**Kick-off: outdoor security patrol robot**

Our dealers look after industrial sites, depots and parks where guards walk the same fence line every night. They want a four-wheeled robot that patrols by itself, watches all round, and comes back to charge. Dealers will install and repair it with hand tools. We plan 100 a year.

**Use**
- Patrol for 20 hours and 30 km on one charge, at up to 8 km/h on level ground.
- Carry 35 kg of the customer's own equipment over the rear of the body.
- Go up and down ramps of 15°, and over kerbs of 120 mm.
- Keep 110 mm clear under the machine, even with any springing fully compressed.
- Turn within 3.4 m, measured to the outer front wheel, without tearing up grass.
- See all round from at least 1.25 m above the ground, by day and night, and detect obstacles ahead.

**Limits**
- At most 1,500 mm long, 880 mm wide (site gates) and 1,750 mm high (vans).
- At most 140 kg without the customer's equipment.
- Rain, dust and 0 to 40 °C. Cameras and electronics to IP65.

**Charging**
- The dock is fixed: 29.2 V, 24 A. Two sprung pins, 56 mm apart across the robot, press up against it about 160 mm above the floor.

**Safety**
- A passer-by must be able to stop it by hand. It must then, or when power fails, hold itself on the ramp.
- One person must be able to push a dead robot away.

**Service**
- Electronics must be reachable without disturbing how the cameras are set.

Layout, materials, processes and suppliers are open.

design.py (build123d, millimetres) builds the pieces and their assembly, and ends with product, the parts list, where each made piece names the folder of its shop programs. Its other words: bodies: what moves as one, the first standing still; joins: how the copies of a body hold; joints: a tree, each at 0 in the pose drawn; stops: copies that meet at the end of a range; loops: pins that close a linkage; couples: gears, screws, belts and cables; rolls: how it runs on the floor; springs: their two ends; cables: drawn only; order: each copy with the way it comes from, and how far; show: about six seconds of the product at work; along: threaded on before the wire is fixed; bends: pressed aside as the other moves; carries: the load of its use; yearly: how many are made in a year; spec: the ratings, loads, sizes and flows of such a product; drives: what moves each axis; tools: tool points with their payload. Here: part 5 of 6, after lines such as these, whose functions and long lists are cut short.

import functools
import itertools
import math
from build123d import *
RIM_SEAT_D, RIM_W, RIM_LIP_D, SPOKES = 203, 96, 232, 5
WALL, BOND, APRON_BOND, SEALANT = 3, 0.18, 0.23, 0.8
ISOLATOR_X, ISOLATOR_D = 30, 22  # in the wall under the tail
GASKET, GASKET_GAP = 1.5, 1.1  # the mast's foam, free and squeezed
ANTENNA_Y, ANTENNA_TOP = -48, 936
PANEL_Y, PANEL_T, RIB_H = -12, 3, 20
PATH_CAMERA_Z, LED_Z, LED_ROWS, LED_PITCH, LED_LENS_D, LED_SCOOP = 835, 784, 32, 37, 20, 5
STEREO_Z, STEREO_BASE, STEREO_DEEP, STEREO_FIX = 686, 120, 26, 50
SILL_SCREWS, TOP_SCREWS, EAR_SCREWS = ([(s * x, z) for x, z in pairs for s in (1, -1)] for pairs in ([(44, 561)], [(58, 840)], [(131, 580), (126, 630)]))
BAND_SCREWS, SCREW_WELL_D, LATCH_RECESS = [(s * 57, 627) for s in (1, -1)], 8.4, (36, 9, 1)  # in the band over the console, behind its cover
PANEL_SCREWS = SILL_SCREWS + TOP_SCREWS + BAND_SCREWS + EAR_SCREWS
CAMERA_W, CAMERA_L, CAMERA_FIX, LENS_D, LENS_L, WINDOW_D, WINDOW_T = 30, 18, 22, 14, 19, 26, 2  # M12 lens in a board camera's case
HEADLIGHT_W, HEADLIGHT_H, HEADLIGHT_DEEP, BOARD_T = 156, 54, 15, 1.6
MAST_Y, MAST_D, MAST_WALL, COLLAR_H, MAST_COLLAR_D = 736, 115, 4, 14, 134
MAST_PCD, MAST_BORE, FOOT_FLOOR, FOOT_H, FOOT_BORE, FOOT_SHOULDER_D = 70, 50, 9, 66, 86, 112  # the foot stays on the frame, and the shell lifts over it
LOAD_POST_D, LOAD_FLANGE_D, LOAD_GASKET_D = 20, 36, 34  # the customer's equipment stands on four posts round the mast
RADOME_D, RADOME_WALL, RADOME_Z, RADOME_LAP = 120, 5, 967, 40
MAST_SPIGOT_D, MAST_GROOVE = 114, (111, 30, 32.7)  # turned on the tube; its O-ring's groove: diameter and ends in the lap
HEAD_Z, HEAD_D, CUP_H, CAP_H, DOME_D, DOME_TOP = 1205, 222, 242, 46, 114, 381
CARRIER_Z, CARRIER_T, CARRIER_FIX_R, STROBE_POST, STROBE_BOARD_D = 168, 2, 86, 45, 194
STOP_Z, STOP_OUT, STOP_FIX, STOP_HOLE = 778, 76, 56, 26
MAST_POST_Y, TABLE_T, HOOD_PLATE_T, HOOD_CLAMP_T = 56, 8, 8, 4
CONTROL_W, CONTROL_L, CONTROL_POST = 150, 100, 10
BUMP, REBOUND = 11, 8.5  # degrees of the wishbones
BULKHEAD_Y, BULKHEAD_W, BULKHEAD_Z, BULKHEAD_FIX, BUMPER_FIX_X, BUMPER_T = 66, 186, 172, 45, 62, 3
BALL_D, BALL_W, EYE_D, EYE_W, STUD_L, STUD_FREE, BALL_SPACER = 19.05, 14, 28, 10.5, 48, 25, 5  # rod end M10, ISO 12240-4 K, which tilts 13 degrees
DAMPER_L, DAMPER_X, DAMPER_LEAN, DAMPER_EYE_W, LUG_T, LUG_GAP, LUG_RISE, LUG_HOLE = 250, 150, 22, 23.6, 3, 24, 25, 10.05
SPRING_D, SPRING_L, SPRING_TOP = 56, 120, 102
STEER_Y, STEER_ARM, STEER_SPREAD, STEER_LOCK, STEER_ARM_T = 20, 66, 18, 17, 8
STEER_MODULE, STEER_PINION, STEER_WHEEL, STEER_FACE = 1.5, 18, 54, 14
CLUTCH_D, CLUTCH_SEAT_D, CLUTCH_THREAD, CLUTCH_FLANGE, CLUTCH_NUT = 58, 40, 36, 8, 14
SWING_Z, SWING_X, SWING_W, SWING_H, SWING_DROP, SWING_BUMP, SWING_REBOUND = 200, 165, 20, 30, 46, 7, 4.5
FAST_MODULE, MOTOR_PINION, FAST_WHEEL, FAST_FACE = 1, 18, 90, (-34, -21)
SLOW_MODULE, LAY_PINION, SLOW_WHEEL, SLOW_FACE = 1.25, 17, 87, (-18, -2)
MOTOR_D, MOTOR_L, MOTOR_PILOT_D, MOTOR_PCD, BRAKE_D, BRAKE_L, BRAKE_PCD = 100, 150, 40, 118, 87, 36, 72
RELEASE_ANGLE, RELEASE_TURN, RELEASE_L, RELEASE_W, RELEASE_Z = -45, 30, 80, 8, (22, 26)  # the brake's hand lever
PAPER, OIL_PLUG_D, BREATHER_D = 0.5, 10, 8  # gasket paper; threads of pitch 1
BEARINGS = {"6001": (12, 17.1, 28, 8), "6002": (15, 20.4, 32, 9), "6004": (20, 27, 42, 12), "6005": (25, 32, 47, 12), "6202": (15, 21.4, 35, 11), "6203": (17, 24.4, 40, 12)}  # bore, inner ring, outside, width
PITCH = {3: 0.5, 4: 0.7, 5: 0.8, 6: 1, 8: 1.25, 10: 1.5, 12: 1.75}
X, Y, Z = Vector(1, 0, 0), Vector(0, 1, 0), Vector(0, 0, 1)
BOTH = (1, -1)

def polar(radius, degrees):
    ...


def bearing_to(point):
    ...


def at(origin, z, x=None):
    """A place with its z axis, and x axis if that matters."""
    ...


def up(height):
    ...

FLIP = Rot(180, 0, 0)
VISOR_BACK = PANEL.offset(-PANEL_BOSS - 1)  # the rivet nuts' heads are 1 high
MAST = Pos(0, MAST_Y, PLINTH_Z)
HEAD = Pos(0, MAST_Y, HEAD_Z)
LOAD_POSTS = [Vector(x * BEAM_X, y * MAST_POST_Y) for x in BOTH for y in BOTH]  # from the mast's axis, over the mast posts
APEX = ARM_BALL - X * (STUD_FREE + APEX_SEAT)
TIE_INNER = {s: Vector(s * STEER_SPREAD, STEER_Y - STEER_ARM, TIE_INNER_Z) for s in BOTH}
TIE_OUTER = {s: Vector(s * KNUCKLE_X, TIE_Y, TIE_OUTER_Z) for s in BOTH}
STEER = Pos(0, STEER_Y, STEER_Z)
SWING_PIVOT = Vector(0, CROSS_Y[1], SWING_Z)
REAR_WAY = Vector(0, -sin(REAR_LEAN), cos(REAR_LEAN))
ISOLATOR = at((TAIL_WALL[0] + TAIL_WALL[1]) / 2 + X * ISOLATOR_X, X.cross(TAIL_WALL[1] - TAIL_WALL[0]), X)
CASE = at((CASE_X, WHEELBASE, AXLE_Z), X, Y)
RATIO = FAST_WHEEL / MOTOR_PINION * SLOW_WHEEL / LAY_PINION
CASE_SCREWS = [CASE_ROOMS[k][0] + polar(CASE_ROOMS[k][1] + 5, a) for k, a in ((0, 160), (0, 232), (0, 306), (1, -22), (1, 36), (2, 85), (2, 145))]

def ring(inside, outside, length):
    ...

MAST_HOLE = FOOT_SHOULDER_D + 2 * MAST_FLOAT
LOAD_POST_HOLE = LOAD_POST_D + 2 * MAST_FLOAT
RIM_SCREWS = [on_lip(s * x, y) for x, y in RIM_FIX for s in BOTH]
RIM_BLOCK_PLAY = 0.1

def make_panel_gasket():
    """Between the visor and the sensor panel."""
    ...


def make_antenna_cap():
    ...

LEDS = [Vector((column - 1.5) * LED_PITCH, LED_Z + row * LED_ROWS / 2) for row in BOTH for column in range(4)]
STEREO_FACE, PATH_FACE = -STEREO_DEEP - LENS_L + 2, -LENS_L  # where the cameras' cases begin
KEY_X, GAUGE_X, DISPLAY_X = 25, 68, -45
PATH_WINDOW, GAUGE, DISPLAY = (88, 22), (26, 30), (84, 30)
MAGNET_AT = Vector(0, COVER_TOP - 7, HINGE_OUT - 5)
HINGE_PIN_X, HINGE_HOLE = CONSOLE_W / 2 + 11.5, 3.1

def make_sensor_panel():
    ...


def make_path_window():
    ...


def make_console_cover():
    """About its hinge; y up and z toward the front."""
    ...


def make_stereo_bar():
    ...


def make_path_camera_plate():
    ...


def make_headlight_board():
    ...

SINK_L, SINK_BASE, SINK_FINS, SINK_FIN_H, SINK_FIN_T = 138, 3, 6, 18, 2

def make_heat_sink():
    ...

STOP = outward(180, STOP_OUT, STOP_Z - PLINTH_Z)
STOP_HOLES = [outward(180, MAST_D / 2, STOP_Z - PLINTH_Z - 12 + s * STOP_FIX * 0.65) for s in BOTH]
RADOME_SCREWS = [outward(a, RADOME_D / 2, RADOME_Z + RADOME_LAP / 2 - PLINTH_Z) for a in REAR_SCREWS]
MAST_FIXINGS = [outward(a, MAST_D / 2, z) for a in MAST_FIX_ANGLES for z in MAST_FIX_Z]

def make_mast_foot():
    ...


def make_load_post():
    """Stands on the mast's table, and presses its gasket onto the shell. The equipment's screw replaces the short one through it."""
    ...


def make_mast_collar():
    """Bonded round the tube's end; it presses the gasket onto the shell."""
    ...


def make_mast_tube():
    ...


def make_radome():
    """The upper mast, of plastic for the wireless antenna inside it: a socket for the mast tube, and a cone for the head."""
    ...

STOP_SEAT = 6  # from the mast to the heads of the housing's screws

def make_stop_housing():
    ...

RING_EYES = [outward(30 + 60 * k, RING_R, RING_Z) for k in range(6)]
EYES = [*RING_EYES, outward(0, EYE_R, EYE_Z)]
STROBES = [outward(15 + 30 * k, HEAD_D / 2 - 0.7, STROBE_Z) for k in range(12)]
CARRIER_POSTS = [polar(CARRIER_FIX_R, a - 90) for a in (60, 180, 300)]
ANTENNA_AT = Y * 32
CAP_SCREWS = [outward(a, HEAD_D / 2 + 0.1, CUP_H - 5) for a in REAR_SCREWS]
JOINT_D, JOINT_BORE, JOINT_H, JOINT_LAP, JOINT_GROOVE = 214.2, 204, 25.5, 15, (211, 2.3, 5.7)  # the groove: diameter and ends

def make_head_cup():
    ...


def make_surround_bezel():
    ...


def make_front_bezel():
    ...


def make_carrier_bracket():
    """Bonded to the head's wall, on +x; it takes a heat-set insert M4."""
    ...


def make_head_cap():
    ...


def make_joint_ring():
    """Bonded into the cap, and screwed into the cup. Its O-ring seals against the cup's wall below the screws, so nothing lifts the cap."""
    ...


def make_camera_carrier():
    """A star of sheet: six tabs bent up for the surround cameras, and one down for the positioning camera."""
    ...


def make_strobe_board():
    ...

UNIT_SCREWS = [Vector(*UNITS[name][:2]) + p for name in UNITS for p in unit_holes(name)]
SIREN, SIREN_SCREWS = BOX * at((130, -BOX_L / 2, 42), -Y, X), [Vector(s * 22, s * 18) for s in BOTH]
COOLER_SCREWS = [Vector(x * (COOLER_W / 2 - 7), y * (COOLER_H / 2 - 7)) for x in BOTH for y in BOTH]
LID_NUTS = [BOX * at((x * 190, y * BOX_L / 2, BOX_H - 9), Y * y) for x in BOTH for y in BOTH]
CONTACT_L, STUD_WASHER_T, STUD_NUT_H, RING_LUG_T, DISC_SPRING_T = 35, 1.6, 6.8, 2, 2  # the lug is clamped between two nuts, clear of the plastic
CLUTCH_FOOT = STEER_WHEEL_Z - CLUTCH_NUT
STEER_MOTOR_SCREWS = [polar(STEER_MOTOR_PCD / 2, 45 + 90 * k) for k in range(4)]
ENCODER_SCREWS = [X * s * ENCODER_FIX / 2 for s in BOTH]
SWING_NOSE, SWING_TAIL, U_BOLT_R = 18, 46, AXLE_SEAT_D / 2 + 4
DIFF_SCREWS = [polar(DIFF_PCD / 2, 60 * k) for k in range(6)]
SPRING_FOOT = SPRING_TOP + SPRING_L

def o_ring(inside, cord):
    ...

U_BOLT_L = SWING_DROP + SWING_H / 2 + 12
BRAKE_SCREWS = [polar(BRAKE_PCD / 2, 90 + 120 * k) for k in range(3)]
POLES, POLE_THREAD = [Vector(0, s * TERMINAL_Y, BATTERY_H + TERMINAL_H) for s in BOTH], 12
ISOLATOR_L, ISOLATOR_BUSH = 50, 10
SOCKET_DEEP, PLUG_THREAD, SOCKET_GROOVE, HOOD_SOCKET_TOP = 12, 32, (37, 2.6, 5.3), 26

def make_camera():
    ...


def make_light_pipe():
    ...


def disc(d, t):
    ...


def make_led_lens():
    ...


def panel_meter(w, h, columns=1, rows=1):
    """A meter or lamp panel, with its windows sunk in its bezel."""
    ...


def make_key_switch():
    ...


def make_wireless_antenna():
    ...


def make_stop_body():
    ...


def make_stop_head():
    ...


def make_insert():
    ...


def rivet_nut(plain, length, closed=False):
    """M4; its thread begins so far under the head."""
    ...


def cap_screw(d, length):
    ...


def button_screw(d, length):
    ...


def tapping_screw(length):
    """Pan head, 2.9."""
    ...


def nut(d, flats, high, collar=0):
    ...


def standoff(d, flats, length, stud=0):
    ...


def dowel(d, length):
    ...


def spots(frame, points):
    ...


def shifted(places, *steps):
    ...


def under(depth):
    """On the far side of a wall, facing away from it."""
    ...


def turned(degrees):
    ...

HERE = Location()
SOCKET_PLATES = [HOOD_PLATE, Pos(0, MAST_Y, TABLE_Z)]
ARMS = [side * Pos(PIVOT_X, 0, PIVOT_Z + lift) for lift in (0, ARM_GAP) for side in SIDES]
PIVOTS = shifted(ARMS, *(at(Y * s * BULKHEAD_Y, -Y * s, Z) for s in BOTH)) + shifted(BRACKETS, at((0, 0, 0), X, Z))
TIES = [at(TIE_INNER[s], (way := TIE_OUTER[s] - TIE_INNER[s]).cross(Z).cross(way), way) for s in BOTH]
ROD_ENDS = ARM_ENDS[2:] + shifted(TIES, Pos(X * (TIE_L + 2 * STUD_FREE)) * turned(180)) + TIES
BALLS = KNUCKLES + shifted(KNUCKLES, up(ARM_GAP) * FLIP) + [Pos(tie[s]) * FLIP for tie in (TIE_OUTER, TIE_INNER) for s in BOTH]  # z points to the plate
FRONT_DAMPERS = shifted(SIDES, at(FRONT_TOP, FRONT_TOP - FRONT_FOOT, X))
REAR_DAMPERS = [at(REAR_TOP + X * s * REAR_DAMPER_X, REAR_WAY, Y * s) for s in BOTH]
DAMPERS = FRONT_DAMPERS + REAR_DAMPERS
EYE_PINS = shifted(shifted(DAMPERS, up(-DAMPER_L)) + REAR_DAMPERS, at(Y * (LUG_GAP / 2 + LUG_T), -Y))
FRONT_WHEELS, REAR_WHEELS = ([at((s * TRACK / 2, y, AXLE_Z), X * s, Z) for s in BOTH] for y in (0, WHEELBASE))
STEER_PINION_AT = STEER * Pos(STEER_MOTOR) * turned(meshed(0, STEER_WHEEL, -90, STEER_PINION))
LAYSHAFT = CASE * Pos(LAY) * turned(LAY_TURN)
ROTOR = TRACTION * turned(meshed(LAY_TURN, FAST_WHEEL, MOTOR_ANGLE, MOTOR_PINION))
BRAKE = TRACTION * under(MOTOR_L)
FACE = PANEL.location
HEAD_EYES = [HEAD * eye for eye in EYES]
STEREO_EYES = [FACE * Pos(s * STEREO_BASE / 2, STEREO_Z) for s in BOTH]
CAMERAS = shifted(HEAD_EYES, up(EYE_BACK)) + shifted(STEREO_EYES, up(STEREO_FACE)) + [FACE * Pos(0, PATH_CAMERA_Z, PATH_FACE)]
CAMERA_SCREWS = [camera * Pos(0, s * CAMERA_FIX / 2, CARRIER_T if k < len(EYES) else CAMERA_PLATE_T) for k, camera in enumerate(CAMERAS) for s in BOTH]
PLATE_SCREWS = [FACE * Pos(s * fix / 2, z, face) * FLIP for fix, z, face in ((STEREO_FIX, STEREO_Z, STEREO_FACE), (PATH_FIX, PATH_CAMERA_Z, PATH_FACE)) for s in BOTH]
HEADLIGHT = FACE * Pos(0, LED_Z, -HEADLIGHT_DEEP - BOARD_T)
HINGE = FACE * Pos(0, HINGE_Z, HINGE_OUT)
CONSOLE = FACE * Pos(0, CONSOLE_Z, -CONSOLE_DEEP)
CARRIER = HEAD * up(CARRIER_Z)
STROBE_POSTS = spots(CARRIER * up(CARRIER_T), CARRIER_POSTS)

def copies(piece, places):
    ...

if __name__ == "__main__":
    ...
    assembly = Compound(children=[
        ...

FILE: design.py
        Pos(0, ANTENNA_Y, ANTENNA_TOP) * make_antenna_cap(),  # Antenna cap-1
        Pos(0, ANTENNA_Y, ANTENNA_TOP - 2.5) * disc(46, 12),  # Satellite antenna-1
        FACE * make_sensor_panel(),  # Sensor panel-1
        *copies(rivet_nut(5.5, 10), spots(VISOR_BACK.location, SILL_SCREWS + TOP_SCREWS + BAND_SCREWS) + LID_NUTS),  # Rivet nut
        *copies(rivet_nut(9, 14), spots(VISOR_BACK.location, EAR_SCREWS)),  # Long rivet nut
        VISOR_BACK.location * make_panel_gasket(),  # Panel gasket-1
        *copies(button_screw(4, 20), spots(FACE * up(PANEL_T), PANEL_SCREWS)),  # Panel screw
        *copies(make_led_lens(), spots(FACE, LEDS)),  # LED lens
        HEADLIGHT * make_headlight_board(),  # Headlight board-1
        HEADLIGHT * at((0, 0, 0), -X, Y) * make_heat_sink(),  # Heat sink-1
        *copies(tapping_screw(13), [HEADLIGHT * Pos(X * s * LED_PITCH) * under(SINK_BASE) for s in BOTH]),  # Long tapping screw
        FACE * Pos(0, STEREO_Z, STEREO_FACE) * make_stereo_bar(),  # Stereo bar-1
        CAMERAS[-1] * make_path_camera_plate(),  # Path camera plate-1
        *copies(tapping_screw(9.5), PLATE_SCREWS),  # Tapping screw
        *copies(make_camera(), CAMERAS[:7] + CAMERAS[9:]),  # Camera
        *copies(make_camera(), CAMERAS[7:9]),  # Stereo camera
        *copies(button_screw(3, 8), CAMERA_SCREWS),  # Camera screw
        *copies(disc(WINDOW_D, WINDOW_T), HEAD_EYES + shifted(STEREO_EYES, up(5.5 - STEREO_DEEP))),  # Camera window
        FACE * Pos(0, PATH_CAMERA_Z, PANEL_T - WINDOW_T) * make_path_window(),  # Path window-1
        CONSOLE * Pos(X * KEY_X) * make_key_switch(),  # Key switch-1
        CONSOLE * Pos(X * GAUGE_X) * panel_meter(*GAUGE),  # Charge gauge-1
        CONSOLE * Pos(X * DISPLAY_X) * panel_meter(*DISPLAY, 6, 2),  # Lamp panel-1
        HINGE * make_console_cover(),  # Console cover-1
        *copies(dowel(3, 20), [HINGE * at(X * s * HINGE_PIN_X, -X * s) for s in BOTH]),  # Hinge pin
        *copies(dowel(6, 3), shifted([FACE * Pos(MAGNET_AT)], FLIP, HERE)),  # Magnet

        MAST * ring(MAST_HOLE, 132, GASKET),  # Mast gasket-1
        MAST * make_mast_foot(),  # Mast foot-1
        MAST * up(GASKET_GAP) * make_mast_tube(),  # Mast tube-1
        MAST * make_mast_collar(),  # Mast collar-1
        *copies(button_screw(6, 16), shifted([MAST], *MAST_FIXINGS)),  # Mast tube screw
        Pos(0, MAST_Y, RADOME_Z + sum(MAST_GROOVE[1:]) / 2) * o_ring(MAST_GROOVE[0], 2),  # Mast seal-1
        MAST * STOP * under(STOP_OUT - MAST_D / 2 - 1) * ring(15.4, STOP_HOLE + 0.8, 8),  # Stop seal-1
        *copies(cap_screw(8, 20), [MAST * Pos(polar(MAST_PCD / 2, 60 * k) + Z * FOOT_FLOOR) for k in range(6)]),  # Mast screw
        *copies(ring(LOAD_POST_HOLE, LOAD_GASKET_D, GASKET), spots(MAST, LOAD_POSTS)),  # Post gasket
        *copies(make_load_post(), spots(MAST, LOAD_POSTS)),  # Load post
        *copies(cap_screw(8, 20), spots(MAST * up(FOOT_FLOOR), LOAD_POSTS)),  # Post screw
        MAST * make_stop_housing(),  # Stop housing-1
        *copies(button_screw(4, 12), [MAST * p * up(STOP_SEAT) for p in STOP_HOLES]),  # Stop housing screw
        MAST * STOP * make_stop_body(),  # Stop switch-1
        MAST * STOP * make_stop_head(),  # Stop button-1
        MAST * STOP * under(WALL) * nut(16, 19, 3),  # Stop nut-1
        Pos(0, MAST_Y, RADOME_Z) * make_radome(),  # Radome-1
        *copies(button_screw(4, 8), [MAST * p for p in RADOME_SCREWS] + [CARRIER * Pos(ANTENNA_AT + Z * CARRIER_T)] + shifted(STROBE_POSTS, up(STROBE_POST + BOARD_T))),  # Head screw
        *copies(button_screw(3, 8), shifted([HEAD], *CAP_SCREWS)),  # Cap screw
        HEAD * up(CUP_H) * make_head_cup(),  # Head cup-1
        *copies(make_surround_bezel(), HEAD_EYES[:-1]),  # Surround bezel
        HEAD_EYES[-1] * make_front_bezel(),  # Front bezel-1
        *copies(make_carrier_bracket(), [CARRIER * turned(bearing_to(post)) for post in CARRIER_POSTS]),  # Carrier bracket
        *copies(make_insert(), shifted(STROBE_POSTS, up(-CARRIER_T)) + shifted(RIM_SCREWS, up(-WALL - RIM_BLOCK_PLAY))),  # Insert
        CARRIER * make_camera_carrier(),  # Camera carrier-1
        CARRIER * Pos(ANTENNA_AT) * make_wireless_antenna(),  # Wireless antenna-1
        *copies(standoff(4, 7, STROBE_POST, 8), STROBE_POSTS),  # Strobe standoff
        CARRIER * up(CARRIER_T + STROBE_POST) * make_strobe_board(),  # Strobe board-1
        *copies(make_light_pipe(), [HEAD * p for p in STROBES]),  # Light pipe
        HEAD * up(CUP_H - JOINT_LAP + sum(JOINT_GROOVE[1:]) / 2) * o_ring(JOINT_GROOVE[0], 2.5),  # Head gasket-1
        HEAD * up(CUP_H) * make_head_cap(),  # Head cap-1
        HEAD * up(CUP_H - JOINT_LAP) * make_joint_ring(),  # Joint ring-1
    ])


# Pieces
DARK, GREY, BLACK, ZINC = "#46454c", "#757573", "black plastic", "zinc steel"
STEEL, ALLOY, SHEET_ALLOY, SECTION, GEAR_STEEL = "structural steel S355", "aluminium 6061-T6", "aluminium 5052-H32", "aluminium 6063-T6", "alloy steel 42CrMo4"

MADE = [  # material, finish, pieces
    ("ASA", f"{DARK} plastic", "Shell, Tub, Nose, Head cup, Sensor panel"),
    ("ASA", f"{GREY} plastic", "Apron, Left side panel, Right side panel, Hood, Visor, Head cap"),
    ("PA12", f"{DARK} paint", "Antenna cap, Console cover, Stop housing, Surround bezel, Front bezel"),
    ("PA12", BLACK, "Contact block, Carrier bracket"),
    ("PVC", f"{GREY} plastic", "Radome"),
    ("acrylic", "white plastic", "Status lens"),
    ("acrylic", "#38373d plastic", "Path window"),
    ("FR4", "green", "Controller board, Headlight board, Strobe board"),
    ("foam", "black rubber", "Panel gasket"),
    (ALLOY, "aluminium", "Front sill, Rear sill, Top member, Side rail, Bay post, Strut, Front beam, Rear beam, Mast post, Hood post, Rail sleeve, Beam sleeve, Floor sleeve"),
    (SECTION, "black anodised", "Heat sink"),
    (SHEET_ALLOY, "aluminium", "Battery tray, Hood plate, Hood clamp, Mast table, Frame lug, Battery strap, Electronics box, Box lid, Stereo bar, Path camera plate, Camera carrier"),
    (SHEET_ALLOY, "#9a9b9c paint", "Bulkhead"),
    (ALLOY, f"{GREY} paint", "Mast tube"),
    ("PA12", f"{GREY} paint", "Mast collar"),
    (ALLOY, "aluminium", "Steering housing, Steering pan, Damper spacer, Front hub, Gear case, Gear cover, Short axle tube, Long axle tube"),
    (STEEL, f"{DARK} paint", "Skid plate, Pivot bracket, Trailing arm, Swing brace, Swing lug, Axle saddle, Arm sleeve"),
    (STEEL, "#9a9b9c paint", "Pivot boss, Wishbone leg, Apex bar, Wishbone brace, Wishbone lug, Knuckle, Knuckle arm, Spindle"),
    (STEEL, ZINC, "Steering shaft, Steering arm, Tie rod, Ball spacer, Bearing spacer, Rear hub, Hub washer"),
    ("stainless steel 303", "stainless steel", "Pivot pin"),
    (GEAR_STEEL, ZINC, "Eye sleeve"),
    (GEAR_STEEL, "blackened steel", "Steering gear, Steering pinion, Layshaft, First gear, Final gear, Short half shaft, Long half shaft"),
    ("spring steel", "black paint", "Front spring, Rear spring"),
    ("brass C360", "nickel", "Charging contact"),
    (ALLOY, "aluminium", "Joint ring, Tapped sleeve, Mast foot, Load post"),
    (STEEL, "#9a9b9c paint", "Lower apex bar, Swivel housing"),
    ("PA12", BLACK, "Nose guide, Front left rim block, Front right rim block, Rear left rim block, Rear right rim block"),
    ("card", "card", "Case gasket, Pan gasket"),  # oil-proof gasket paper
]
# Screws in tapped metal get a medium thread locker, and those through the electronics box are set in sealant; neither is drawn
STANDARD = {
    "ISO4762 M3x8": "Encoder screw", "ISO4762 M4x12": "Pan screw", "ISO4762 M4x45": "Brake screw", "ISO4762 M5x12": "Steering motor screw", "ISO4762 M5x50": "Case screw",
    "ISO4762 M6x16": "Housing screw", "ISO4762 M6x20": "Differential screw", "ISO4762 M8x20": "Pivot screw, Mast screw, Motor screw, Box screw, Post screw",
    "ISO4762 M8x45": "Beam bolt, Hood bolt", "ISO4762 M8x50": "Floor bolt", "ISO4762 M10x45": "Ball bolt", "ISO4762 M10x160": "Damper bolt",
    "ISO7380 M3x6": "Board screw", "ISO7380 M3x8": "Camera screw, Cap screw", "ISO7380 M4x8": "Head screw", "ISO7380 M4x10": "Siren screw, Socket screw, Cooler screw, Rim screw",
    "ISO7380 M4x12": "Stop housing screw", "ISO7380 M4x16": "Unit screw, Lid screw", "ISO7380 M4x20": "Panel screw", "ISO7380 M5x16": "Nose screw", "ISO7380 M6x16": "Mast tube screw", "ISO7380 M6x20": "Hood screw",
    "ISO7380 M6x40": "Rail screw", "ISO7380 M8x12": "Pole screw", "ISO7380 M8x20": "Skid screw", "ISO4017 M8x20": "Hub bolt", "ISO4017 M8x25": "Wheel bolt", "ISO4026 M5x5": "Set screw",
    "TAPPING 2.9x9.5": "Tapping screw", "TAPPING 2.9x13": "Long tapping screw", "ISO2338 3x20": "Hinge pin", "ISO2338 5x16": "Case dowel, Pan dowel", "ISO2338 8x14": "Tube pin",
    "ISO7040 M5": "Nose nut", "ISO7040 M6": "Rail nut", "ISO7040 M8": "Beam nut, Eye nut, Floor nut, U-bolt nut, Skid nut, Contact nut",
    "ISO7040 M10": "Ball nut, Damper nut", "ISO7040 M12": "Spindle nut", "ISO4035 M10": "Jam nut",
    "ISO7089 M5": "Nose washer", "ISO7089 M8": "Stud washer", "ISO7089 M12": "Spindle washer", "INSERT M4x6": "Insert", "MAGNET 6x3": "Magnet",
    "ORING 37x2": "Socket seal", "ORING 40x2": "Motor seal", "ORING 111x2": "Mast seal", "ORING 211x2.5": "Head gasket",
} | {f"BEARING {name}": f"Inner ring {name}, Outer ring {name}" for name in BEARINGS}


def thread(male, d, start, way, length, pitch=None):
    return {"male": male, "d": d, "pitch": pitch or PITCH[d], "from": Vector(start), "to": Vector(start) + way * length}


def unit(name, material, finish, grams, *threads):
    return {"bought": name, "material": material, "finish": finish, "grams": grams} | ({"threads": threads} if threads else {})


O = Vector()
WHEEL_UNIT, ROD_END = "tubeless wheel 145/75-8, turf tyre on a five-spoke rim", "sealed heavy-duty rod end, M10 male, bore 10, heat-treated 42CrMo4 body"
FRONT_UNIT, REAR_UNIT = f"oil damper {DAMPER_L} between eyes, with reservoir and polyurethane bump rubber 85 Shore A", f"oil damper {DAMPER_L} between eyes, with bump rubber"
STEER_UNIT, TRACTION_UNIT = "planetary gear motor 24 V, 100:1, 30 rpm, 10 N m, IP65, with keyed shaft", "brushed DC motor 24 V, 500 W, 3000 rpm, 1.6 N m, IP65, with two-bolt flange, oil-sealed pinion shaft and winding thermistor"
BRAKE_UNIT, DIFF_UNIT = "spring-applied holding brake 6 N m, 24 V 20 W, sealed, with latching hand release, its switch and an encoder mount", "bevel differential gearbox, 200 N m"
ABSOLUTE, INCREMENTAL = "absolute magnetic encoder 12 bit, 5 V, IP67, bore 10", "incremental encoder 500 lines, 5 V, IP67, bore 10"
STOP_UNIT = "emergency stop switch, M16 bush, 30 mm mushroom head, latching, 2 NC, 24 V 3 A, IP65"
SWIVEL_UNIT = "sealed spherical plain bearing 10 x 26 x 14, steel on PTFE"
CLUTCH_UNIT = "friction torque limiter 58 mm for running in grease, keyed bore 15, seat 40 x 14, set to 50 N m"
CAMERA_THREADS = [thread(False, 3, Y * s * CAMERA_FIX / 2, -Z, 7) for s in BOTH]
COLLAR = thread(True, 38, Z * (5 - SPRING_FOOT), -Z, 16, 1.5)
BOUGHT = {
    "Tyre": unit(WHEEL_UNIT, "rubber", "#2b2b2b rubber", 2400),
    "Rim": unit(WHEEL_UNIT, "aluminium", "aluminium", 1300),
    "Hub cap": unit("snap-in hub cap for a 40 mm bore", "PA6", "#b8babc plastic", 18),
    "Front damper": unit(FRONT_UNIT, "aluminium", "#c8191b paint", 520),
    "Front damper rod": unit(FRONT_UNIT, "steel", "chrome", 210, COLLAR),
    "Front bump rubber": unit(FRONT_UNIT, "rubber", "black rubber", 34),
    "Rear damper": unit(REAR_UNIT, "aluminium", "#c8191b paint", 360),
    "Rear damper rod": unit(REAR_UNIT, "steel", "chrome", 210, COLLAR),
    "Bump rubber": unit(REAR_UNIT, "foam", "#d8c27a rubber", 14),
    "Spring seat": unit("threaded spring seat M38x1.5 for a 56 mm spring", "aluminium", "aluminium", 28, thread(False, 38, O, Z, 7, 1.5)),
    "Rod end": unit(ROD_END, ZINC, ZINC, 37.1, thread(True, 10, X * STUD_L, -X, 29)),
    "Rod end ball": unit(ROD_END, "bearing steel", "chrome", 16.9),
    "Swivel ring": unit(SWIVEL_UNIT, "steel", "steel", 23),
    "Swivel ball": unit(SWIVEL_UNIT, "bearing steel", "chrome", 16.9),
    "Pivot washer": unit("large or penny washer ISO7093 M8, 24 x 2, zinc steel", ZINC, ZINC, 6.2),
    "Clutch hub": unit(CLUTCH_UNIT, "steel", "blackened steel", 330, thread(True, CLUTCH_THREAD, Z * CLUTCH_FOOT, Z, CLUTCH_NUT + 1, 1.5)),
    "Clutch nut": unit(CLUTCH_UNIT, "steel", "blackened steel", 140, thread(False, CLUTCH_THREAD, O, -Z, CLUTCH_NUT - 1, 1.5)),
    "Steering seal": unit("rotary shaft seal 22 x 32 x 7, type A, nbr", "rubber NBR", "black rubber", 6.5),
    "Oil plug": unit("screw plug DIN908 M10x1, steel, hexagon socket 5", ZINC, ZINC, 7.7, thread(True, OIL_PLUG_D, O, -Z, 8, 1)),
    "Plug washer": unit("sealing ring DIN 7603 A 10 x 13.5 x 1, copper", "copper", "copper", 0.5),
    "Breather": unit("gearbox breather M8x1 with membrane and sealing face, IP67", "brass", "nickel", 10, thread(True, BREATHER_D, O, -Z, 6, 1)),
    "Bush": unit("flanged plain bush 14 x 16 x 12, flange 22, plastic", "filled pa6 with solid lubricant", "dark grey plastic", 1.1),
    "Eye pin": unit("shoulder screw 10 x 30, M8, ISO 7379, 12.9", "steel", "blackened steel", 32, thread(True, 8, O, -Z, 13)),
    "U-bolt": unit("U-bolt M8, 47 between its legs", ZINC, ZINC, 93, *(thread(True, 8, (s * U_BOLT_R, -U_BOLT_L, 0), Y, 25) for s in BOTH)),
    "Gear key": unit("round-ended key 5 x 5 x 12", "steel C45", "steel", 2.1),
    "Steering key": unit("round-ended key 5 x 5 x 22", "steel C45", "steel", 4.1),
    "Wedge washer": unit("wedge-locking washer pair M8, 8.7 x 13.5 x 2.5", ZINC, ZINC, 1.6),
    "Hub key": unit("round-ended key 6 x 6 x 28", "steel C45", "steel", 7.6),
    "Support ring": unit("support ring 15 x 20 x 2, steel", "steel", "steel", 2.2),
    "Shaft circlip": unit("shaft circlip DIN 471 15 x 1, groove 14.3 x 1.1", "spring steel", "blackened steel", 0.7) | {"flexible": True},
    "Bore circlip": unit("bore circlip DIN 472 42 x 1.75, groove 44.5 x 1.85", "spring steel", "blackened steel", 5.4) | {"flexible": True},
    "Shaft seal": unit("rotary shaft seal 25 x 37 x 7, type A, nbr", "rubber NBR", "black rubber", 9),
    "Wide washer": unit("large or penny washer ISO7093 M6, 18 x 1.6, zinc steel", ZINC, ZINC, 2.8),
    "Visor sealant": unit("polyurethane adhesive sealant, gunned bead 8 x 2", "rubber", f"{GREY} plastic", 24),
    "Rivet nut": unit("blind rivet nut M4, flat head, sheet 0.5-3, steel", ZINC, ZINC, 1.3, thread(False, 4, -Z * 5.5, -Z, 4.5)),
    "Long rivet nut": unit("blind rivet nut M4, flat head, sheet 5-7.5, steel", ZINC, ZINC, 1.7, thread(False, 4, -Z * 9, -Z, 5)),
    "Closed rivet nut": unit("closed-end blind rivet nut M4, flat head with seal, sheet 0.5-3, steel", ZINC, ZINC, 2, thread(False, 4, -Z * 5.5, -Z, 8)),
    "Board standoff": unit("brass standoff M3 x 10, tapped through", "brass", "brass", 1.7, thread(False, 3, O, Z, CONTROL_POST)),
    "Strobe standoff": unit("male-female hexagon standoff M4 x 45 + 8, 7 across flats, brass", "brass", "brass", 16, thread(True, 4, O, -Z, 8), thread(False, 4, Z * STROBE_POST, -Z, 10)),
    "Front entry": unit("split cable entry plate for leads with plugs, IP65, for a 126 x 46 cut-out, 20 cables", "rubber EPDM", "black rubber", 52) | {"flexible": True},
    "Rear entry": unit("split cable entry plate for leads with plugs, IP65, for a 126 x 46 cut-out, 17 cables", "rubber EPDM", "black rubber", 52) | {"flexible": True},
    "Lid seal": unit("self-adhesive EPDM foam strip 8 x 3", "foam", "black rubber", 6),
    "Bay liner": unit("self-adhesive EPDM foam strip 15 x 6", "foam", "black rubber", 24),
    "Battery pad": unit("self-adhesive EPDM foam strip 30 x 6", "foam", "black rubber", 12),
    "Mast gasket": unit("EPDM foam ring 118 x 132 x 1.5", "foam", "black rubber", 1),
    "Post gasket": unit("EPDM foam ring 26 x 34 x 1.5", "foam", "black rubber", 0.1),
    "Plug seal": unit("EPDM sealing sleeve for a 38 mm shell in a 40 mm hole, 13 long", "rubber EPDM", "black rubber", 2.5),
    "Stop seal": unit("EPDM sealing sleeve for a 16 mm bush in a 26 mm hole, 8 long", "rubber EPDM", "black rubber", 3.5),
    "Harness socket": unit("keyed circular flange socket, 48 contacts and a coaxial one, IP67", "PA6", BLACK, 45, thread(False, PLUG_THREAD, Z * TABLE_T, -Z, 9, 1.5)),
    "Hood socket": unit("keyed circular flange socket with long back shell, 48 contacts and a coaxial one, IP67", "PA6", BLACK, 60, thread(False, PLUG_THREAD, -Z * SOCKET_DEEP, Z, 9, 1.5)),
    "Harness plug": unit("keyed circular plug, 48 contacts and a coaxial one, with coupling thread and cable clamp, IP67", "PA6", BLACK, 60, thread(True, PLUG_THREAD, O, -Z, 8, 1.5)),
    "Tub grommet": unit("rubber grommet for a 32 mm hole, 32 x 22, 3 mm panel", "rubber", "black rubber", 4) | {"flexible": True},
    "Steering motor": unit(STEER_UNIT, "steel", "black paint", 1700, *(thread(False, 5, p, Z, 10) for p in STEER_MOTOR_SCREWS)),
    "Steering motor shaft": unit(STEER_UNIT, "steel", "steel", 35),
    "Traction motor": unit(TRACTION_UNIT, "steel", "black paint", 2700, *(thread(False, 4, p - Z * MOTOR_L, Z, 11) for p in BRAKE_SCREWS)),
    "Traction rotor": unit(TRACTION_UNIT, "steel", "steel", 1500),
    "Brake": unit(BRAKE_UNIT, "steel", "blackened steel", 820, *(thread(False, 3, p + Z * BRAKE_L, -Z, 8) for p in ENCODER_SCREWS)),
    "Brake lever": unit(BRAKE_UNIT, "steel", "red paint", 45),
    "Brake disc": unit(BRAKE_UNIT, "steel", "steel", 80),
    "Differential": unit(DIFF_UNIT, "steel", "steel", 780),
    "Side gear": unit(DIFF_UNIT, "steel", "steel", 105),
    "Steering encoder": unit(ABSOLUTE, "PA6", BLACK, 22),
    "Steering encoder ring": unit(ABSOLUTE, "aluminium", "aluminium", 12),
    "Motor encoder": unit(INCREMENTAL, "PA6", BLACK, 22),
    "Motor encoder ring": unit(INCREMENTAL, "aluminium", "aluminium", 12),
    "Battery": unit("LiFePO4 battery 12.8 V 100 Ah, with protection and thermistor, sealed case, handles and terminal boots", "ABS", "#30343a plastic", 12500, *(thread(False, 8, p, -Z, POLE_THREAD) for p in POLES)),
    "Terminal fuse": unit("battery terminal fuse 100 A, 58 V, in an insulated holder for M8", "PA6", "red plastic", 55),
    "Stud nut": unit("hexagon nut M8, 13 across flats, 6.8 high, nickel-plated brass", "brass", "nickel", 5.5, thread(False, 8, O, Z, STUD_NUT_H)),
    "Ring lug": unit("crimped ring lug M8 for 6 mm2, tinned copper, with adhesive heat-shrink sleeve", "copper", "tin", 6),
    "Spring washer": unit("conical spring washer DIN 6796 M8, 8.4 x 18 x 2, pressed flat", "spring steel", ZINC, 3.1),
    "Isolator": unit("two-pole battery isolator 48 V 125 A with removable key, M22 bush, IP67", "PA6", BLACK, 210, thread(True, ISOLATOR_D, -Z * WALL, Z, ISOLATOR_BUSH, 1.5)),
    "Isolator nut": unit("thin panel nut M22x1.5, hexagon 27, 5 thick, polyamide", "PA6", BLACK, 2, thread(False, ISOLATOR_D, O, Z, 5, 1.5)),
    "Cooler": unit("air-to-air enclosure heat exchanger 4 W/K with two fans 12 V 2 W, thermostat and flange seal, IP65", "aluminium", "aluminium", 520, *(thread(False, 4, p, Z, 10) for p in COOLER_SCREWS)),
    "Navigation computer": unit("fanless computer 12 V 25 W with inertial unit and satellite receiver", "aluminium", "black anodised", 850),
    "Video recorder": unit("vehicle video recorder with hard disk and 9-port camera switch, 12 V 20 W, to 70 C", "aluminium", "dark grey paint", 700),
    "Radio router": unit("4G and Wi-Fi router 12 V 6 W", "aluminium", "aluminium", 300),
    "Traction controller": unit("four-quadrant DC motor controller 24 V, 40 A, 100 A peak, CAN, with enable and thermistor inputs", "aluminium", "black anodised", 600),
    "Battery charger": unit("DC-DC battery charger 24 V to 14.2 V 30 A, 96%, with remote input and input-voltage start", "aluminium", "black anodised", 650),
    "Return bar": unit("bus bar 150 A, three M6 studs, with cover", "PA6", BLACK, 90),
    "Fuse block": unit("split-bus blade fuse block 32 V, 2 x 6 ways, 100 A a bus, 30 A a way, with minus bus, fuses and cover", "PA6", BLACK, 300),
    "Power relay": unit("power relay 24 V coil with diode, 70 A, M6 studs", "PA6", BLACK, 90),
    "Blocking diode": unit("ideal-diode module 40 V 50 A, 2 milliohm, M5 terminals", "aluminium", "aluminium", 60),
    "Main contactor": unit("contactor 24 V coil, 100 A, with mirror contact", "aluminium", BLACK, 380),
    "LED driver": unit("LED driver 12 V in, 15 V 0.7 A out, with enable input", "aluminium", "aluminium", 90),
    "Siren": unit("siren and loudspeaker 12 V 10 W, IP65", "aluminium", BLACK, 220, *(thread(False, 4, p, Z, 10) for p in SIREN_SCREWS)),
    "Camera": unit("network camera 1080p, 12 V 2 W, M12 lens", "aluminium", "black anodised", 45, *CAMERA_THREADS),
    "Stereo camera": unit("global-shutter camera with trigger input and output, network, 12 V 2 W, M12 lens", "aluminium", "black anodised", 45, *CAMERA_THREADS),
    "Camera window": unit("glass window 26 x 2", "glass", "clear", 2.7),
    "Sonar": unit("ultrasonic distance sensor 18 mm, 12 V, with 3.3 V trigger input and 12 V echo output, IP65", "ABS", f"{DARK} plastic", 14),
    "Status lamp": unit("LED lamp 18 mm, white, 12 V 1 W, IP65", "PC", "white plastic", 8),
    "LED lens": unit("LED collimator lens 20 mm", "acrylic", "clear", 3),
    "Light pipe": unit("light pipe 8 mm with oval lens 20 x 11", "PC", "white plastic", 0.9),
    "Satellite antenna": unit("active satellite antenna 46 x 12, 5 V", "ABS", BLACK, 40),
    "Wireless antenna": unit("omnidirectional Wi-Fi and 4G antenna 330 mm", "ABS", "white plastic", 60, thread(False, 4, O, -Z, 8)),
    "Key switch": unit("key switch 19 mm, 24 V 2 A, sealed, key comes out in both positions", "zinc", "chrome", 40),
    "Charge gauge": unit("charge indicator for 12 V and 24 V, sealed front", "ABS", BLACK, 15),
    "Lamp panel": unit("status lamp panel 12 V, twelve lamps, sealed front", "ABS", BLACK, 35),
    "Stop switch": unit(STOP_UNIT, "PA6", "yellow plastic", 14, thread(True, 16, O, -Z, 32, 1)),
    "Stop button": unit(STOP_UNIT, "PA6", "red plastic", 7),
    "Stop nut": unit("thin panel nut M16x1, hexagon 19, 3 thick, brass", "brass", "nickel", 3, thread(False, 16, O, Z, 3, 1)),
}
PIECES = {name: {"folder": name.lower().replace(" ", "_").replace("-", "_"), "material": material, "finish": finish} for material, finish, names in MADE for name in names.split(", ")}
PIECES |= {name: {"bought": size} for size, names in STANDARD.items() for name in names.split(", ")} | BOUGHT


def some(names, *numbers):
    """Copies by their numbers; the first one, if none is given."""
    return [f"{name}-{k}" for name in names.split(", ") for k in numbers or (1,)]


def run(names, first, last):
    return some(names, *range(first, last + 1))


def nth(names, k, size):
    """The k-th set of so many copies."""
    return run(names, size * (k - 1) + 1, size * k)


def joined(kind, these, those):
    """Copy by copy, or all of these to one."""
    return [[a, b, kind] for a, b in zip(these, those * len(these) if len(those) == 1 else those)]


# Bodies
HANDS = [(1, "left", 1), (2, "right", -1)]  # copy number, name, side


def wishbone(k):
    end = some("Lower apex bar, Swivel housing, Swivel ring", k) if k <= 2 else some("Apex bar, Rod end, Jam nut", k - 2)
    return nth("Pivot boss, Wishbone leg", k, 2) + nth("Bush", k, 4) + end


def ball_joint(*numbers):
    balls = [f"Swivel ball-{k}" if k <= 2 else f"Rod end ball-{k - 2}" for k in numbers]
    return balls + some("Ball spacer, Ball bolt, Ball nut", *numbers) + some("Ball spacer", *(k + len(BALLS) for k in numbers))


def road_wheel(k):
    return some("Rim, Tyre", k) + nth("Wheel bolt", k, SPOKES)


BODIES = {
    "body": [],
    "steering shaft": some("Steering shaft, Steering arm, Steering gear, Clutch hub, Clutch nut, Steering key, Shaft circlip, Steering encoder ring, Inner ring 6002, Inner ring 6202") + some("Support ring", 1, 2) + ball_joint(7, 8),
    "steering pinion": some("Steering motor shaft, Steering pinion, Set screw"),
    "swing arm": [
        *some("Swing brace, Gear case, Case gasket, Gear cover, Breather, Traction motor, Motor seal, Brake, Motor encoder, Short axle tube, Long axle tube"),
        *some("Trailing arm, Axle saddle, U-bolt, Case dowel, Oil plug, Plug washer, Motor screw, Shaft seal, Bore circlip, Outer ring 6001, Outer ring 6005, Outer ring 6004", 1, 2),
        *run("Swing lug, Arm sleeve, U-bolt nut, Tube pin", 1, 4), *run("Case screw", 1, len(CASE_SCREWS)), *run("Brake screw", 1, 3),
        *some("Eye pin, Eye nut, Encoder screw", 3, 4), *some("Pivot boss", 9, 10), *run("Bush", 17, 20),
    ],
    "differential": some("Differential, Final gear") + run("Differential screw", 1, len(DIFF_SCREWS)) + some("Inner ring 6005", 1, 2),
    "layshaft": some("Layshaft, First gear, Gear key") + some("Inner ring 6001", 1, 2),
    "rotor": some("Traction rotor, Brake disc, Motor encoder ring"),
    "console cover": ["Console cover-1", "Magnet-2"],
    "stop button": ["Stop button-1"],
    "brake release": ["Brake lever-1"],
}
BEZEL_COPIES = run("Surround bezel", 1, len(RING_EYES)) + some("Front bezel")
CAMERA_COPIES = run("Camera", 1, len(EYES)) + some("Stereo camera", 1, 2) + some("Camera", len(EYES) + 1)
RIM_BLOCKS = some("Front left rim block, Front right rim block, Rear left rim block, Rear right rim block")
HALF_SHAFTS, AXLE_TUBES = some("Short half shaft, Long half shaft"), some("Short axle tube, Long axle tube")
for k, hand, _ in HANDS:
    BODIES |= {
        f"{hand} lower wishbone": wishbone(k) + some("Wishbone brace, Eye pin, Eye nut", k) + nth("Wishbone lug", k, 2),
        f"{hand} upper wishbone": wishbone(k + 2),
        f"{hand} knuckle": some("Knuckle, Knuckle arm, Spindle, Bearing spacer, Spindle washer, Spindle nut", k) + nth("Inner ring 6203", k, 2) + ball_joint(k, k + 2, k + 4),
        f"{hand} tie rod": some("Tie rod", k) + some("Rod end, Jam nut", k + 2, k + 4),
        f"{hand} front wheel": road_wheel(k) + some("Front hub, Hub cap", k) + nth("Outer ring 6203", k, 2),
        f"{hand} rear wheel": road_wheel(k + 2) + some("Rear hub, Hub key, Hub washer, Wedge washer, Hub bolt, Side gear, Inner ring 6004", k) + [HALF_SHAFTS[k - 1]],
        f"{hand} front damper": some("Front damper, Front spring", k),
        f"{hand} front damper rod": some("Front damper rod, Front bump rubber, Spring seat", k),
        f"{hand} rear damper": some("Rear damper, Rear spring", k),
        f"{hand} rear damper rod": some("Rear damper rod, Bump rubber", k) + some("Spring seat", k + 2),
    }

# Joins
SILLS, TOPS = some("Front sill, Rear sill"), some("Top member", 1, 2)


def twice(these):
    return [name for name in these for _ in BOTH]


JOINS = [
    *joined("weld", SILLS + some("Side rail", 1, 2), ["Battery tray-1"]),
    *joined("weld", some("Side rail", 1, 2, 1, 2, 3, 4, 3, 4), twice(SILLS + TOPS)),
    *joined("weld", 2 * run("Bay post", 1, 8), 2 * twice(SILLS) + 2 * twice(TOPS)),
    *joined("weld", 2 * run("Strut", 1, 4), run("Bay post", 1, 4) + some("Front beam, Rear beam", 1, 2)),
    *joined("weld", some("Front beam", 1, 2), TOPS[:1]),
    *joined("weld", some("Rear beam", 1, 2) + run("Frame lug", 1, 4), TOPS[1:]),
    *joined("weld", run("Mast post", 1, 4), some("Rear beam", 1, 2, 1, 2)),
    *joined("weld", run("Mast post", 1, 4), ["Mast table-1"]),
    *joined("weld", some("Beam sleeve", 5, 6), some("Front beam", 1, 2)),
    *joined("weld", some("Hood post", 1, 2), ["Hood plate-1"]),
    *joined("weld", run("Rail sleeve", 1, 6), some("Side rail", 1, 1, 2, 2, 3, 4)),
    *joined("weld", run("Floor sleeve", 1, 8), 6 * SILLS[1:] + 2 * SILLS[:1]),
    *joined("weld", run("Beam sleeve, Tapped sleeve", 1, 4), some("Front beam", 1, 1, 2, 2) + 2 * TOPS),
    *joined("weld", run("Arm sleeve", 1, 4), some("Trailing arm", 1, 1, 2, 2)),
    ["Steering arm-1", "Steering shaft-1", "weld"],
    *joined("weld", run("Wishbone leg", 1, 8), run("Pivot boss", 1, 8)),
    *joined("weld", run("Wishbone leg", 1, 8), some("Lower apex bar, Apex bar", 1, 1, 2, 2)),
    *joined("weld", some("Swivel housing", 1, 2), some("Lower apex bar", 1, 2)),
    *joined("weld", run("Wishbone leg, Wishbone lug", 1, 4), 2 * some("Wishbone brace", 1, 1, 2, 2)),
    *joined("weld", some("Knuckle arm, Spindle", 1, 2), some("Knuckle", 1, 2, 1, 2)),
    *joined("weld", some("Pivot boss", 9, 10) + some("Axle saddle", 1, 2), some("Trailing arm", 1, 2, 1, 2)),
    *joined("weld", some("Trailing arm", 1, 2) + run("Swing lug", 1, 4), ["Swing brace-1"]),
    *joined("press", run("Bush", 1, 20), twice(run("Pivot boss", 1, 10))),
    *joined("press", some("Outer ring 6002") + some("Pan dowel", 1, 2), ["Steering housing-1"]),
    *joined("press", some("Inner ring 6002, Inner ring 6202"), ["Steering shaft-1"]),
    *joined("press", run("Outer ring 6203", 1, 4), some("Front hub", 1, 1, 2, 2)),
    *joined("snap", some("Hub cap", 1, 2), some("Front hub", 1, 2)),
    *joined("press", some("Swivel ring", 1, 2) + some("Steering seal"), some("Swivel housing", 1, 2) + some("Steering pan")),
    *joined("press", AXLE_TUBES + some("Case dowel", 1, 2), some("Gear cover") + some("Gear case", 1, 1, 1)),
    *joined("press", run("Tube pin", 1, 4), twice(some("Gear cover, Gear case"))),  # their holes are reamed through case and tube together
    *joined("press", some("Inner ring 6001", 1, 2) + ["First gear-1"], ["Layshaft-1"]),
    *joined("press", some("Inner ring 6005", 1, 2), ["Differential-1"]),
    *joined("press", some("Outer ring 6004, Shaft seal", 1, 2), 2 * AXLE_TUBES),
    *joined("press", some("Inner ring 6004", 1, 2), HALF_SHAFTS),
    ["Plug seal-1", "Hood socket-1", "press"],  # stretched over the socket by 2 per cent
    *joined("crimp", run("Rivet nut", 1, 10), 6 * ["Visor-1"] + 4 * ["Electronics box-1"]),
    *joined("crimp", 2 * run("Long rivet nut", 1, 4), 4 * ["Visor-1"] + 4 * ["Hood clamp-1"]),
    *joined("crimp", run("Closed rivet nut", 1, len(UNIT_SCREWS)), ["Electronics box-1"]),
    *joined("press", run("Insert", 1, 7), run("Carrier bracket", 1, 3) + RIM_BLOCKS),  # knurled, and melted in
    *joined("glue", some("Lid seal, Battery pad, Bay liner"), some("Box lid, Battery strap, Front sill")),
    *joined("glue", RIM_BLOCKS + some("Nose guide"), ["Shell-1"]),
    *joined("glue", some("Left side panel, Right side panel"), ["Tub-1"]),
    *joined("glue", some("Apron, Antenna cap, Satellite antenna, Head cup, Joint ring, Mast collar"), some("Shell, Hood, Antenna cap, Radome, Head cap, Mast tube")),
    *joined("glue", some("Visor, Hood"), ["Visor sealant-1"]),
    *joined("glue", run("Sonar", 1, 4) + run("Status lamp", 1, 3) + ["Status lens-1"], ["Nose-1"]),
    *joined("glue", run("LED lens", 1, len(LEDS)) + some("Camera window", 8, 9) + some("Path window, Magnet, Key switch, Charge gauge, Lamp panel") + some("Hinge pin", 1, 2), ["Sensor panel-1"]),
    *joined("glue", BEZEL_COPIES + run("Carrier bracket", 1, 3) + run("Light pipe", 1, len(STROBES)), ["Head cup-1"]),
    *joined("glue", run("Camera window", 1, len(EYES)), BEZEL_COPIES),
    *joined("glue", some("Steering encoder ring, Motor encoder ring"), some("Steering shaft, Traction rotor")),
    ["Magnet-2", "Console cover-1", "glue"],
]


# Joints
def joint(kind, name, parent, place, axis, span=None, moves=None, **more):
    return {"name": name, "type": kind, "on": parent, "moves": moves or name, "at": place, "axis": axis} | ({"range": span} if span else {}) | more


def axis_of(place):
    return Plane(place).z_dir


COVER_OPEN, STOP_TRAVEL = 116, 3
JOINTS = [
    joint("hinge", "steering", "body", STEER.position, Z, [-STEER_LOCK, STEER_LOCK], "steering shaft"),
    joint("hinge", "steering pinion", "body", STEER_PINION_AT.position, Z),
    joint("hinge", "swing arm", "body", SWING_PIVOT, X, [-SWING_REBOUND, SWING_BUMP], holds_by="load"),
    *(joint("hinge", name, "swing arm", place.position, X) for name, place in (("differential", CASE), ("layshaft", LAYSHAFT), ("rotor", ROTOR))),
    joint("hinge", "console cover", "body", HINGE.position, X, [0, COVER_OPEN], holds_by=["Magnet-2", "Magnet-1"]),
    joint("slide", "stop button", "body", (MAST * STOP).position, -Y, [0, STOP_TRAVEL], holds_by=["Stop button-1", "Stop switch-1"]),
    joint("hinge", "brake release", "swing arm", (BRAKE * up(sum(RELEASE_Z) / 2)).position, axis_of(BRAKE), [0, RELEASE_TURN], holds_by=["Brake lever-1", "Brake-1"]),
]
LOOPS, SPRINGS = [], []
STOPS = [
    {"joint": "console cover", "at": COVER_OPEN, "between": some("Console cover, Apron")},
    *({"joint": "swing arm", "at": end, "between": some("Rear damper rod, Rear damper")} for end in (-SWING_REBOUND, SWING_BUMP)),
    *({"joint": "stop button", "at": end, "between": some("Stop button, Stop switch")} for end in (0, STOP_TRAVEL)),
    *({"joint": "brake release", "at": end, "between": some("Brake lever, Brake")} for end in (0, RELEASE_TURN)),
]
for k, hand, s in HANDS:
    lower, upper, knuckle = (f"{hand} {part}" for part in ("lower wishbone", "upper wishbone", "knuckle"))
    JOINTS += [
        joint("hinge", lower, "body", ARMS[k - 1].position, -Y * s, [-REBOUND, BUMP], holds_by="load"),
        joint("hinge", upper, "body", ARMS[k + 1].position, -Y * s),
        joint("ball", knuckle, lower, BALLS[k - 1].position, Z),
        joint("ball", f"{hand} tie rod", "steering shaft", TIE_INNER[s], (TIE_OUTER[s] - TIE_INNER[s]).normalized()),
        joint("hinge", f"{hand} front wheel", knuckle, FRONT_WHEELS[k - 1].position, X),
        joint("hinge", f"{hand} rear wheel", "swing arm", REAR_WHEELS[k - 1].position, X),
    ]
    LOOPS += [{"type": "ball", "between": [link, knuckle], "at": BALLS[n].position, "axis": Z} for link, n in ((upper, k + 1), (f"{hand} tie rod", k + 3))]
    STOPS += [{"joint": lower, "at": end, "between": some("Front damper rod, Front damper", k)} for end in (-REBOUND, BUMP)]
    for end, place, arm, axis in (("front", FRONT_DAMPERS[k - 1], lower, Y), ("rear", REAR_DAMPERS[k - 1], "swing arm", X)):
        damper, rod = f"{hand} {end} damper", f"{hand} {end} damper rod"
        top, seat, foot = ((place * up(-down)).position for down in (SPRING_TOP, SPRING_FOOT, DAMPER_L))
        JOINTS += [joint("hinge", damper, "body", place.position, axis), joint("slide", rod, damper, top, axis_of(place))]
        LOOPS += [{"between": [rod, arm], "at": foot, "axis": axis}]
        SPRINGS += [{"copy": f"{end.title()} spring-{k}", "from": [damper, top], "to": [rod, seat]}]

COUPLES = [
    {"follows": "steering pinion", "drive": "steering", "ratio": -STEER_WHEEL / STEER_PINION, "between": some("Steering pinion, Steering gear")},
    *({"follows": f"{hand} rear wheel", "drive": "differential", "ratio": 1, "between": [f"Side gear-{k}", "Differential-1"], "unit": True} for k, hand, _ in HANDS),
    {"follows": "layshaft", "drive": "differential", "ratio": -SLOW_WHEEL / LAY_PINION, "between": some("Layshaft, Final gear")},
    {"follows": "rotor", "drive": "layshaft", "ratio": -FAST_WHEEL / MOTOR_PINION, "between": some("Traction rotor, First gear")},
]

# 1.6 N m and 3000 rpm at the traction motor, 94% through its gears; 10 N m and 30 rpm at the steering motor, 90% through its gears.
# A blow on a front wheel slips the steering clutch at 50 N m; the absolute encoder is on the wheels' side of it.
# The gear runs between two bearings 50 apart: with the arm on its stop at 50 N m the lower one takes 2.2 kN of its static 3.75.
AXLE_TORQUE = round(1.6 * RATIO * 0.94)
DRIVES = [
    {"joint": "differential", "by": some("Traction motor, Traction rotor"), "rated": AXLE_TORQUE, "peak": 3 * AXLE_TORQUE, "speed": round(3000 * 6 / RATIO), "brake": True},
    {"joint": "steering", "by": some("Steering motor, Steering motor shaft"), "rated": 27, "peak": 43, "speed": 55},
]


# Order of assembly
def put(these, way=None, travel=60):
    """One step; way is a direction, or a place whose z is that direction."""
    these = [these] if isinstance(these, str) else these
    return {"put": these} | ({} if way is None else {"from": axis_of(way) if isinstance(way, Location) else Vector(way).normalized(), "travel": travel})


def along(these, *moves):
    """One step of several straight moves, from the place outward."""
    return {"put": [these] if isinstance(these, str) else these, "path": moves}


def singly(name, places, first=1, travel=60):
    """Copy by copy, each along the z of its place."""
    return [put(f"{name}-{first + k}", place, travel) for k, place in enumerate(places)]


def group(name, *steps):
    return {"group": name, "steps": list(steps)}


def bearing(name, k, way, travel=60):
    return put(some(f"Inner ring {name}, Outer ring {name}", k), way, travel)


def rod_end_steps(k):
    stud = Plane(ROD_ENDS[k - 1]).x_dir
    return [group(f"rod end {k}", put(some("Rod end, Rod end ball", k)), put(f"Jam nut-{k}", stud, 35))]


def bolt_ball(k, spacer_from):
    way = axis_of(BALLS[k - 1])
    return [put(f"Ball spacer-{k}", spacer_from, 40), put(f"Ball spacer-{k + len(BALLS)}", -way, 20), put(f"Ball bolt-{k}", -way, 50), along(f"Ball nut-{k}", way * 18, spacer_from * 90)]


def pivot_steps(k):
    """The washers and screws of the k-th wishbone."""
    places = shifted(PIVOTS[2 * k - 2 : 2 * k], FLIP)
    return singly("Pivot washer", places, 2 * k - 1, 25) + singly("Pivot screw", places, 2 * k - 1, 25)


def bushed(k):
    """Two bushes and the pin of the k-th pivot."""
    way = axis_of(PIVOTS[k - 1])
    return [put(f"Bush-{2 * k - 1}", -way, 15), put(f"Bush-{2 * k}", way, 15), put(f"Pivot pin-{k}", -way, 30)]


def wishbone_steps(k):
    out = Plane(ARMS[k - 1]).x_dir
    tubes, pivots = [put(nth("Wishbone leg", k, 2), -out, 30), put(nth("Pivot boss", k, 2), -out, 30)], bushed(2 * k - 1) + bushed(2 * k)
    if k > 2:
        return [*rod_end_steps(k - 2), group(f"wishbone {k}", put(f"Apex bar-{k - 2}"), *tubes, *pivots, put(f"@rod end {k - 2}", out, 30))]
    brace = [put(f"Wishbone brace-{k}", -(ARMS[k - 1] * Pos(APEX)).position + ARMS[k - 1].position, 30), put(nth("Wishbone lug", k, 2), Z, 30)]
    return [group(f"wishbone {k}", put(f"Lower apex bar-{k}"), *tubes, *brace, put(f"Swivel housing-{k}", out, 30), *pivots, put(some("Swivel ring, Swivel ball", k), -Z, 30))]


def damper_steps(end, k, n, *more):
    down = -axis_of(DAMPERS[n - 1])
    return group(f"damper {n}", put(some(f"{end} damper, {end} damper rod, " + ("Bump rubber" if end == "Rear" else "Front bump rubber"), k)), put(f"{end} spring-{k}", down, 170), put(f"Spring seat-{n}", down, 50), *more)


def eye_steps(k, *nut_way):
    return [put(f"Eye pin-{k}", EYE_PINS[k - 1], 45), along(f"Eye nut-{k}", -axis_of(EYE_PINS[k - 1]) * 14, *nut_way)]


def camera_steps(k):
    return [put(CAMERA_COPIES[k - 1], -axis_of(CAMERAS[k - 1]), 22), put(nth("Camera screw", k, 2), CAMERAS[k - 1], 15)]


ORDER = [
    group(
        "frame", put("Battery tray-1"), put(SILLS, Z), put(some("Side rail", 1, 2), Z), put(run("Rail sleeve", 1, 4) + run("Floor sleeve", 1, 8), Z),
        put(run("Bay post", 1, 8), Z), put(some("Strut", 1, 2), -Y), put(some("Strut", 3, 4), Y),
        put(TOPS, Z), put(some("Side rail", 3, 4), Z), put(some("Front beam, Rear beam", 1, 2), Z), put(run("Frame lug", 1, 4), Y),
        put(some("Rail sleeve, Beam sleeve", 5, 6) + run("Beam sleeve, Tapped sleeve", 1, 4), Z), put(run("Mast post", 1, 4), Z), put("Mast table-1", Z),
    ),
    put("@frame"),
    *(group(f"socket {k + 1}", put(socket), put(f"Socket seal-{k + 1}", SOCKET_PLATES[k], 30)) for k, socket in enumerate(some("Hood socket, Harness socket"))),
    put("@socket 2", -Z, 30), put(some("Socket screw", 3, 4), -Z, 20),
    group(
        "tub", put("Tub-1"), put("Left side panel-1", X), put("Right side panel-1", -X), put("Tub grommet-1", -REAR_WAY, 20),
        put("Isolator-1", ISOLATOR * FLIP, 30), put("Isolator nut-1", ISOLATOR, 20),
    ),
    put("@tub", -Z, 330), put(run("Wide washer", 1, 4), -Z), put(run("Rail screw", 1, 4), -Z), *(along(nth("Rail nut", k, 2), Z * 20, -X * s * 60, Z * 480) for k, _, s in HANDS),
]
for k, _, s in HANDS:
    way = Plane(TIES[k - 1]).x_dir
    ORDER += [*rod_end_steps(k + 2), *rod_end_steps(k + 4), group(f"tie rod {k}", put(f"Tie rod-{k}"), put(f"@rod end {k + 2}", way, 30), put(f"@rod end {k + 4}", -way, 30))]

ORDER += [
    group("clutch", put("Clutch hub-1"), put("Steering gear-1", -Z), put("Clutch nut-1", -Z)),
    group("pan", put("Steering pan-1"), put("Steering seal-1", -Z, 20), put("Pan gasket-1", Z, 20)),
    group(
        "steering shaft", put("Steering shaft-1"), put("Steering arm-1", -Z), put(some("Ball spacer", 7, 8), Z), put(["@tie rod 1", "@tie rod 2"], Z),
        put(some("Ball spacer", 15, 16), Z), put(some("Ball bolt", 7, 8), Z), put(some("Ball nut", 7, 8), -Z),
        put("@pan", Z, 110), bearing("6202", 1, Z, 100), put("Support ring-1", Z, 90), put("Steering key-1", X, 10), put("@clutch", Z, 90), put("Support ring-2", Z),
    ),
    group(
        "subframe", put("Steering housing-1"), bearing("6002", 1, -Z), put(some("Pan dowel", 1, 2), -Z, 20), put(some("Steering motor, Steering motor shaft"), Z),
        put(run("Steering motor screw", 1, 4), -Z), put("Steering pinion-1", -Z), put("Set screw-1", -Plane(STEER_PINION_AT).x_dir, 15), put("@steering shaft", -Z, 80),
        put(run("Pan screw", 1, 4), -Z, 100), put("Shaft circlip-1", Z, 20), put(some("Steering encoder, Steering encoder ring"), Z, 20), put(some("Encoder screw", 1, 2), Z, 20),
        put("Bulkhead-1", -Y), put(some("Housing screw", 1, 2), -Y), put("Bulkhead-2", Y), put(some("Housing screw", 3, 4), Y),
    ),
    put("@subframe", -Z, 330), *(along(nth("Beam bolt", k, 2), Z * 50, X * s * 60, Z * 200) for k, _, s in HANDS),
    *(along(some("Beam nut", k, k + 2), -Z * 17, -Y * s * BULKHEAD_FIX, -Z * 320) for k, _, s in HANDS),
]
for k, _, s in HANDS:
    out = X * s
    ORDER += [
        damper_steps("Front", k, k, put(f"Eye sleeve-{k}", Y, 100), put(f"Damper spacer-{2 * k - 1}", -Y, 60), put(f"Damper spacer-{2 * k}", Y, 60)),
        along(f"@damper {k}", -axis_of(DAMPERS[k - 1]) * 60, out * 320),
        put(f"Damper bolt-{k}", -Y, 170), along(f"Damper nut-{k}", Y * 18.5, -Z * 320),
        *wishbone_steps(k + 2), put(f"@wishbone {k + 2}", out, 260), *pivot_steps(k + 2),
        *wishbone_steps(k), put(f"@wishbone {k}", out, 260), *pivot_steps(k), *eye_steps(k, Z * 12, out * 160),
        group(f"hub {k}", put(f"Front hub-{k}"), bearing("6203", 2 * k - 1, -out), put(f"Bearing spacer-{k}", out), bearing("6203", 2 * k, out)),
        group(
            f"knuckle {k}", put(f"Knuckle-{k}"), put(f"Knuckle arm-{k}", -Y), put(f"Spindle-{k}", out), put(f"@hub {k}", out, 90),
            put(f"Spindle washer-{k}", out), put(f"Spindle nut-{k}", out), put(f"Hub cap-{k}", out),
        ),
        put(f"@knuckle {k}", out, 90), *bolt_ball(k, Y), *bolt_ball(k + 2, Y), *bolt_ball(k + 4, -Y),
    ]
ORDER += [
    group("layshaft", put("Layshaft-1"), put("Gear key-1", Plane(LAYSHAFT).x_dir), put("First gear-1", -X), bearing("6001", 1, -X), bearing("6001", 2, X)),
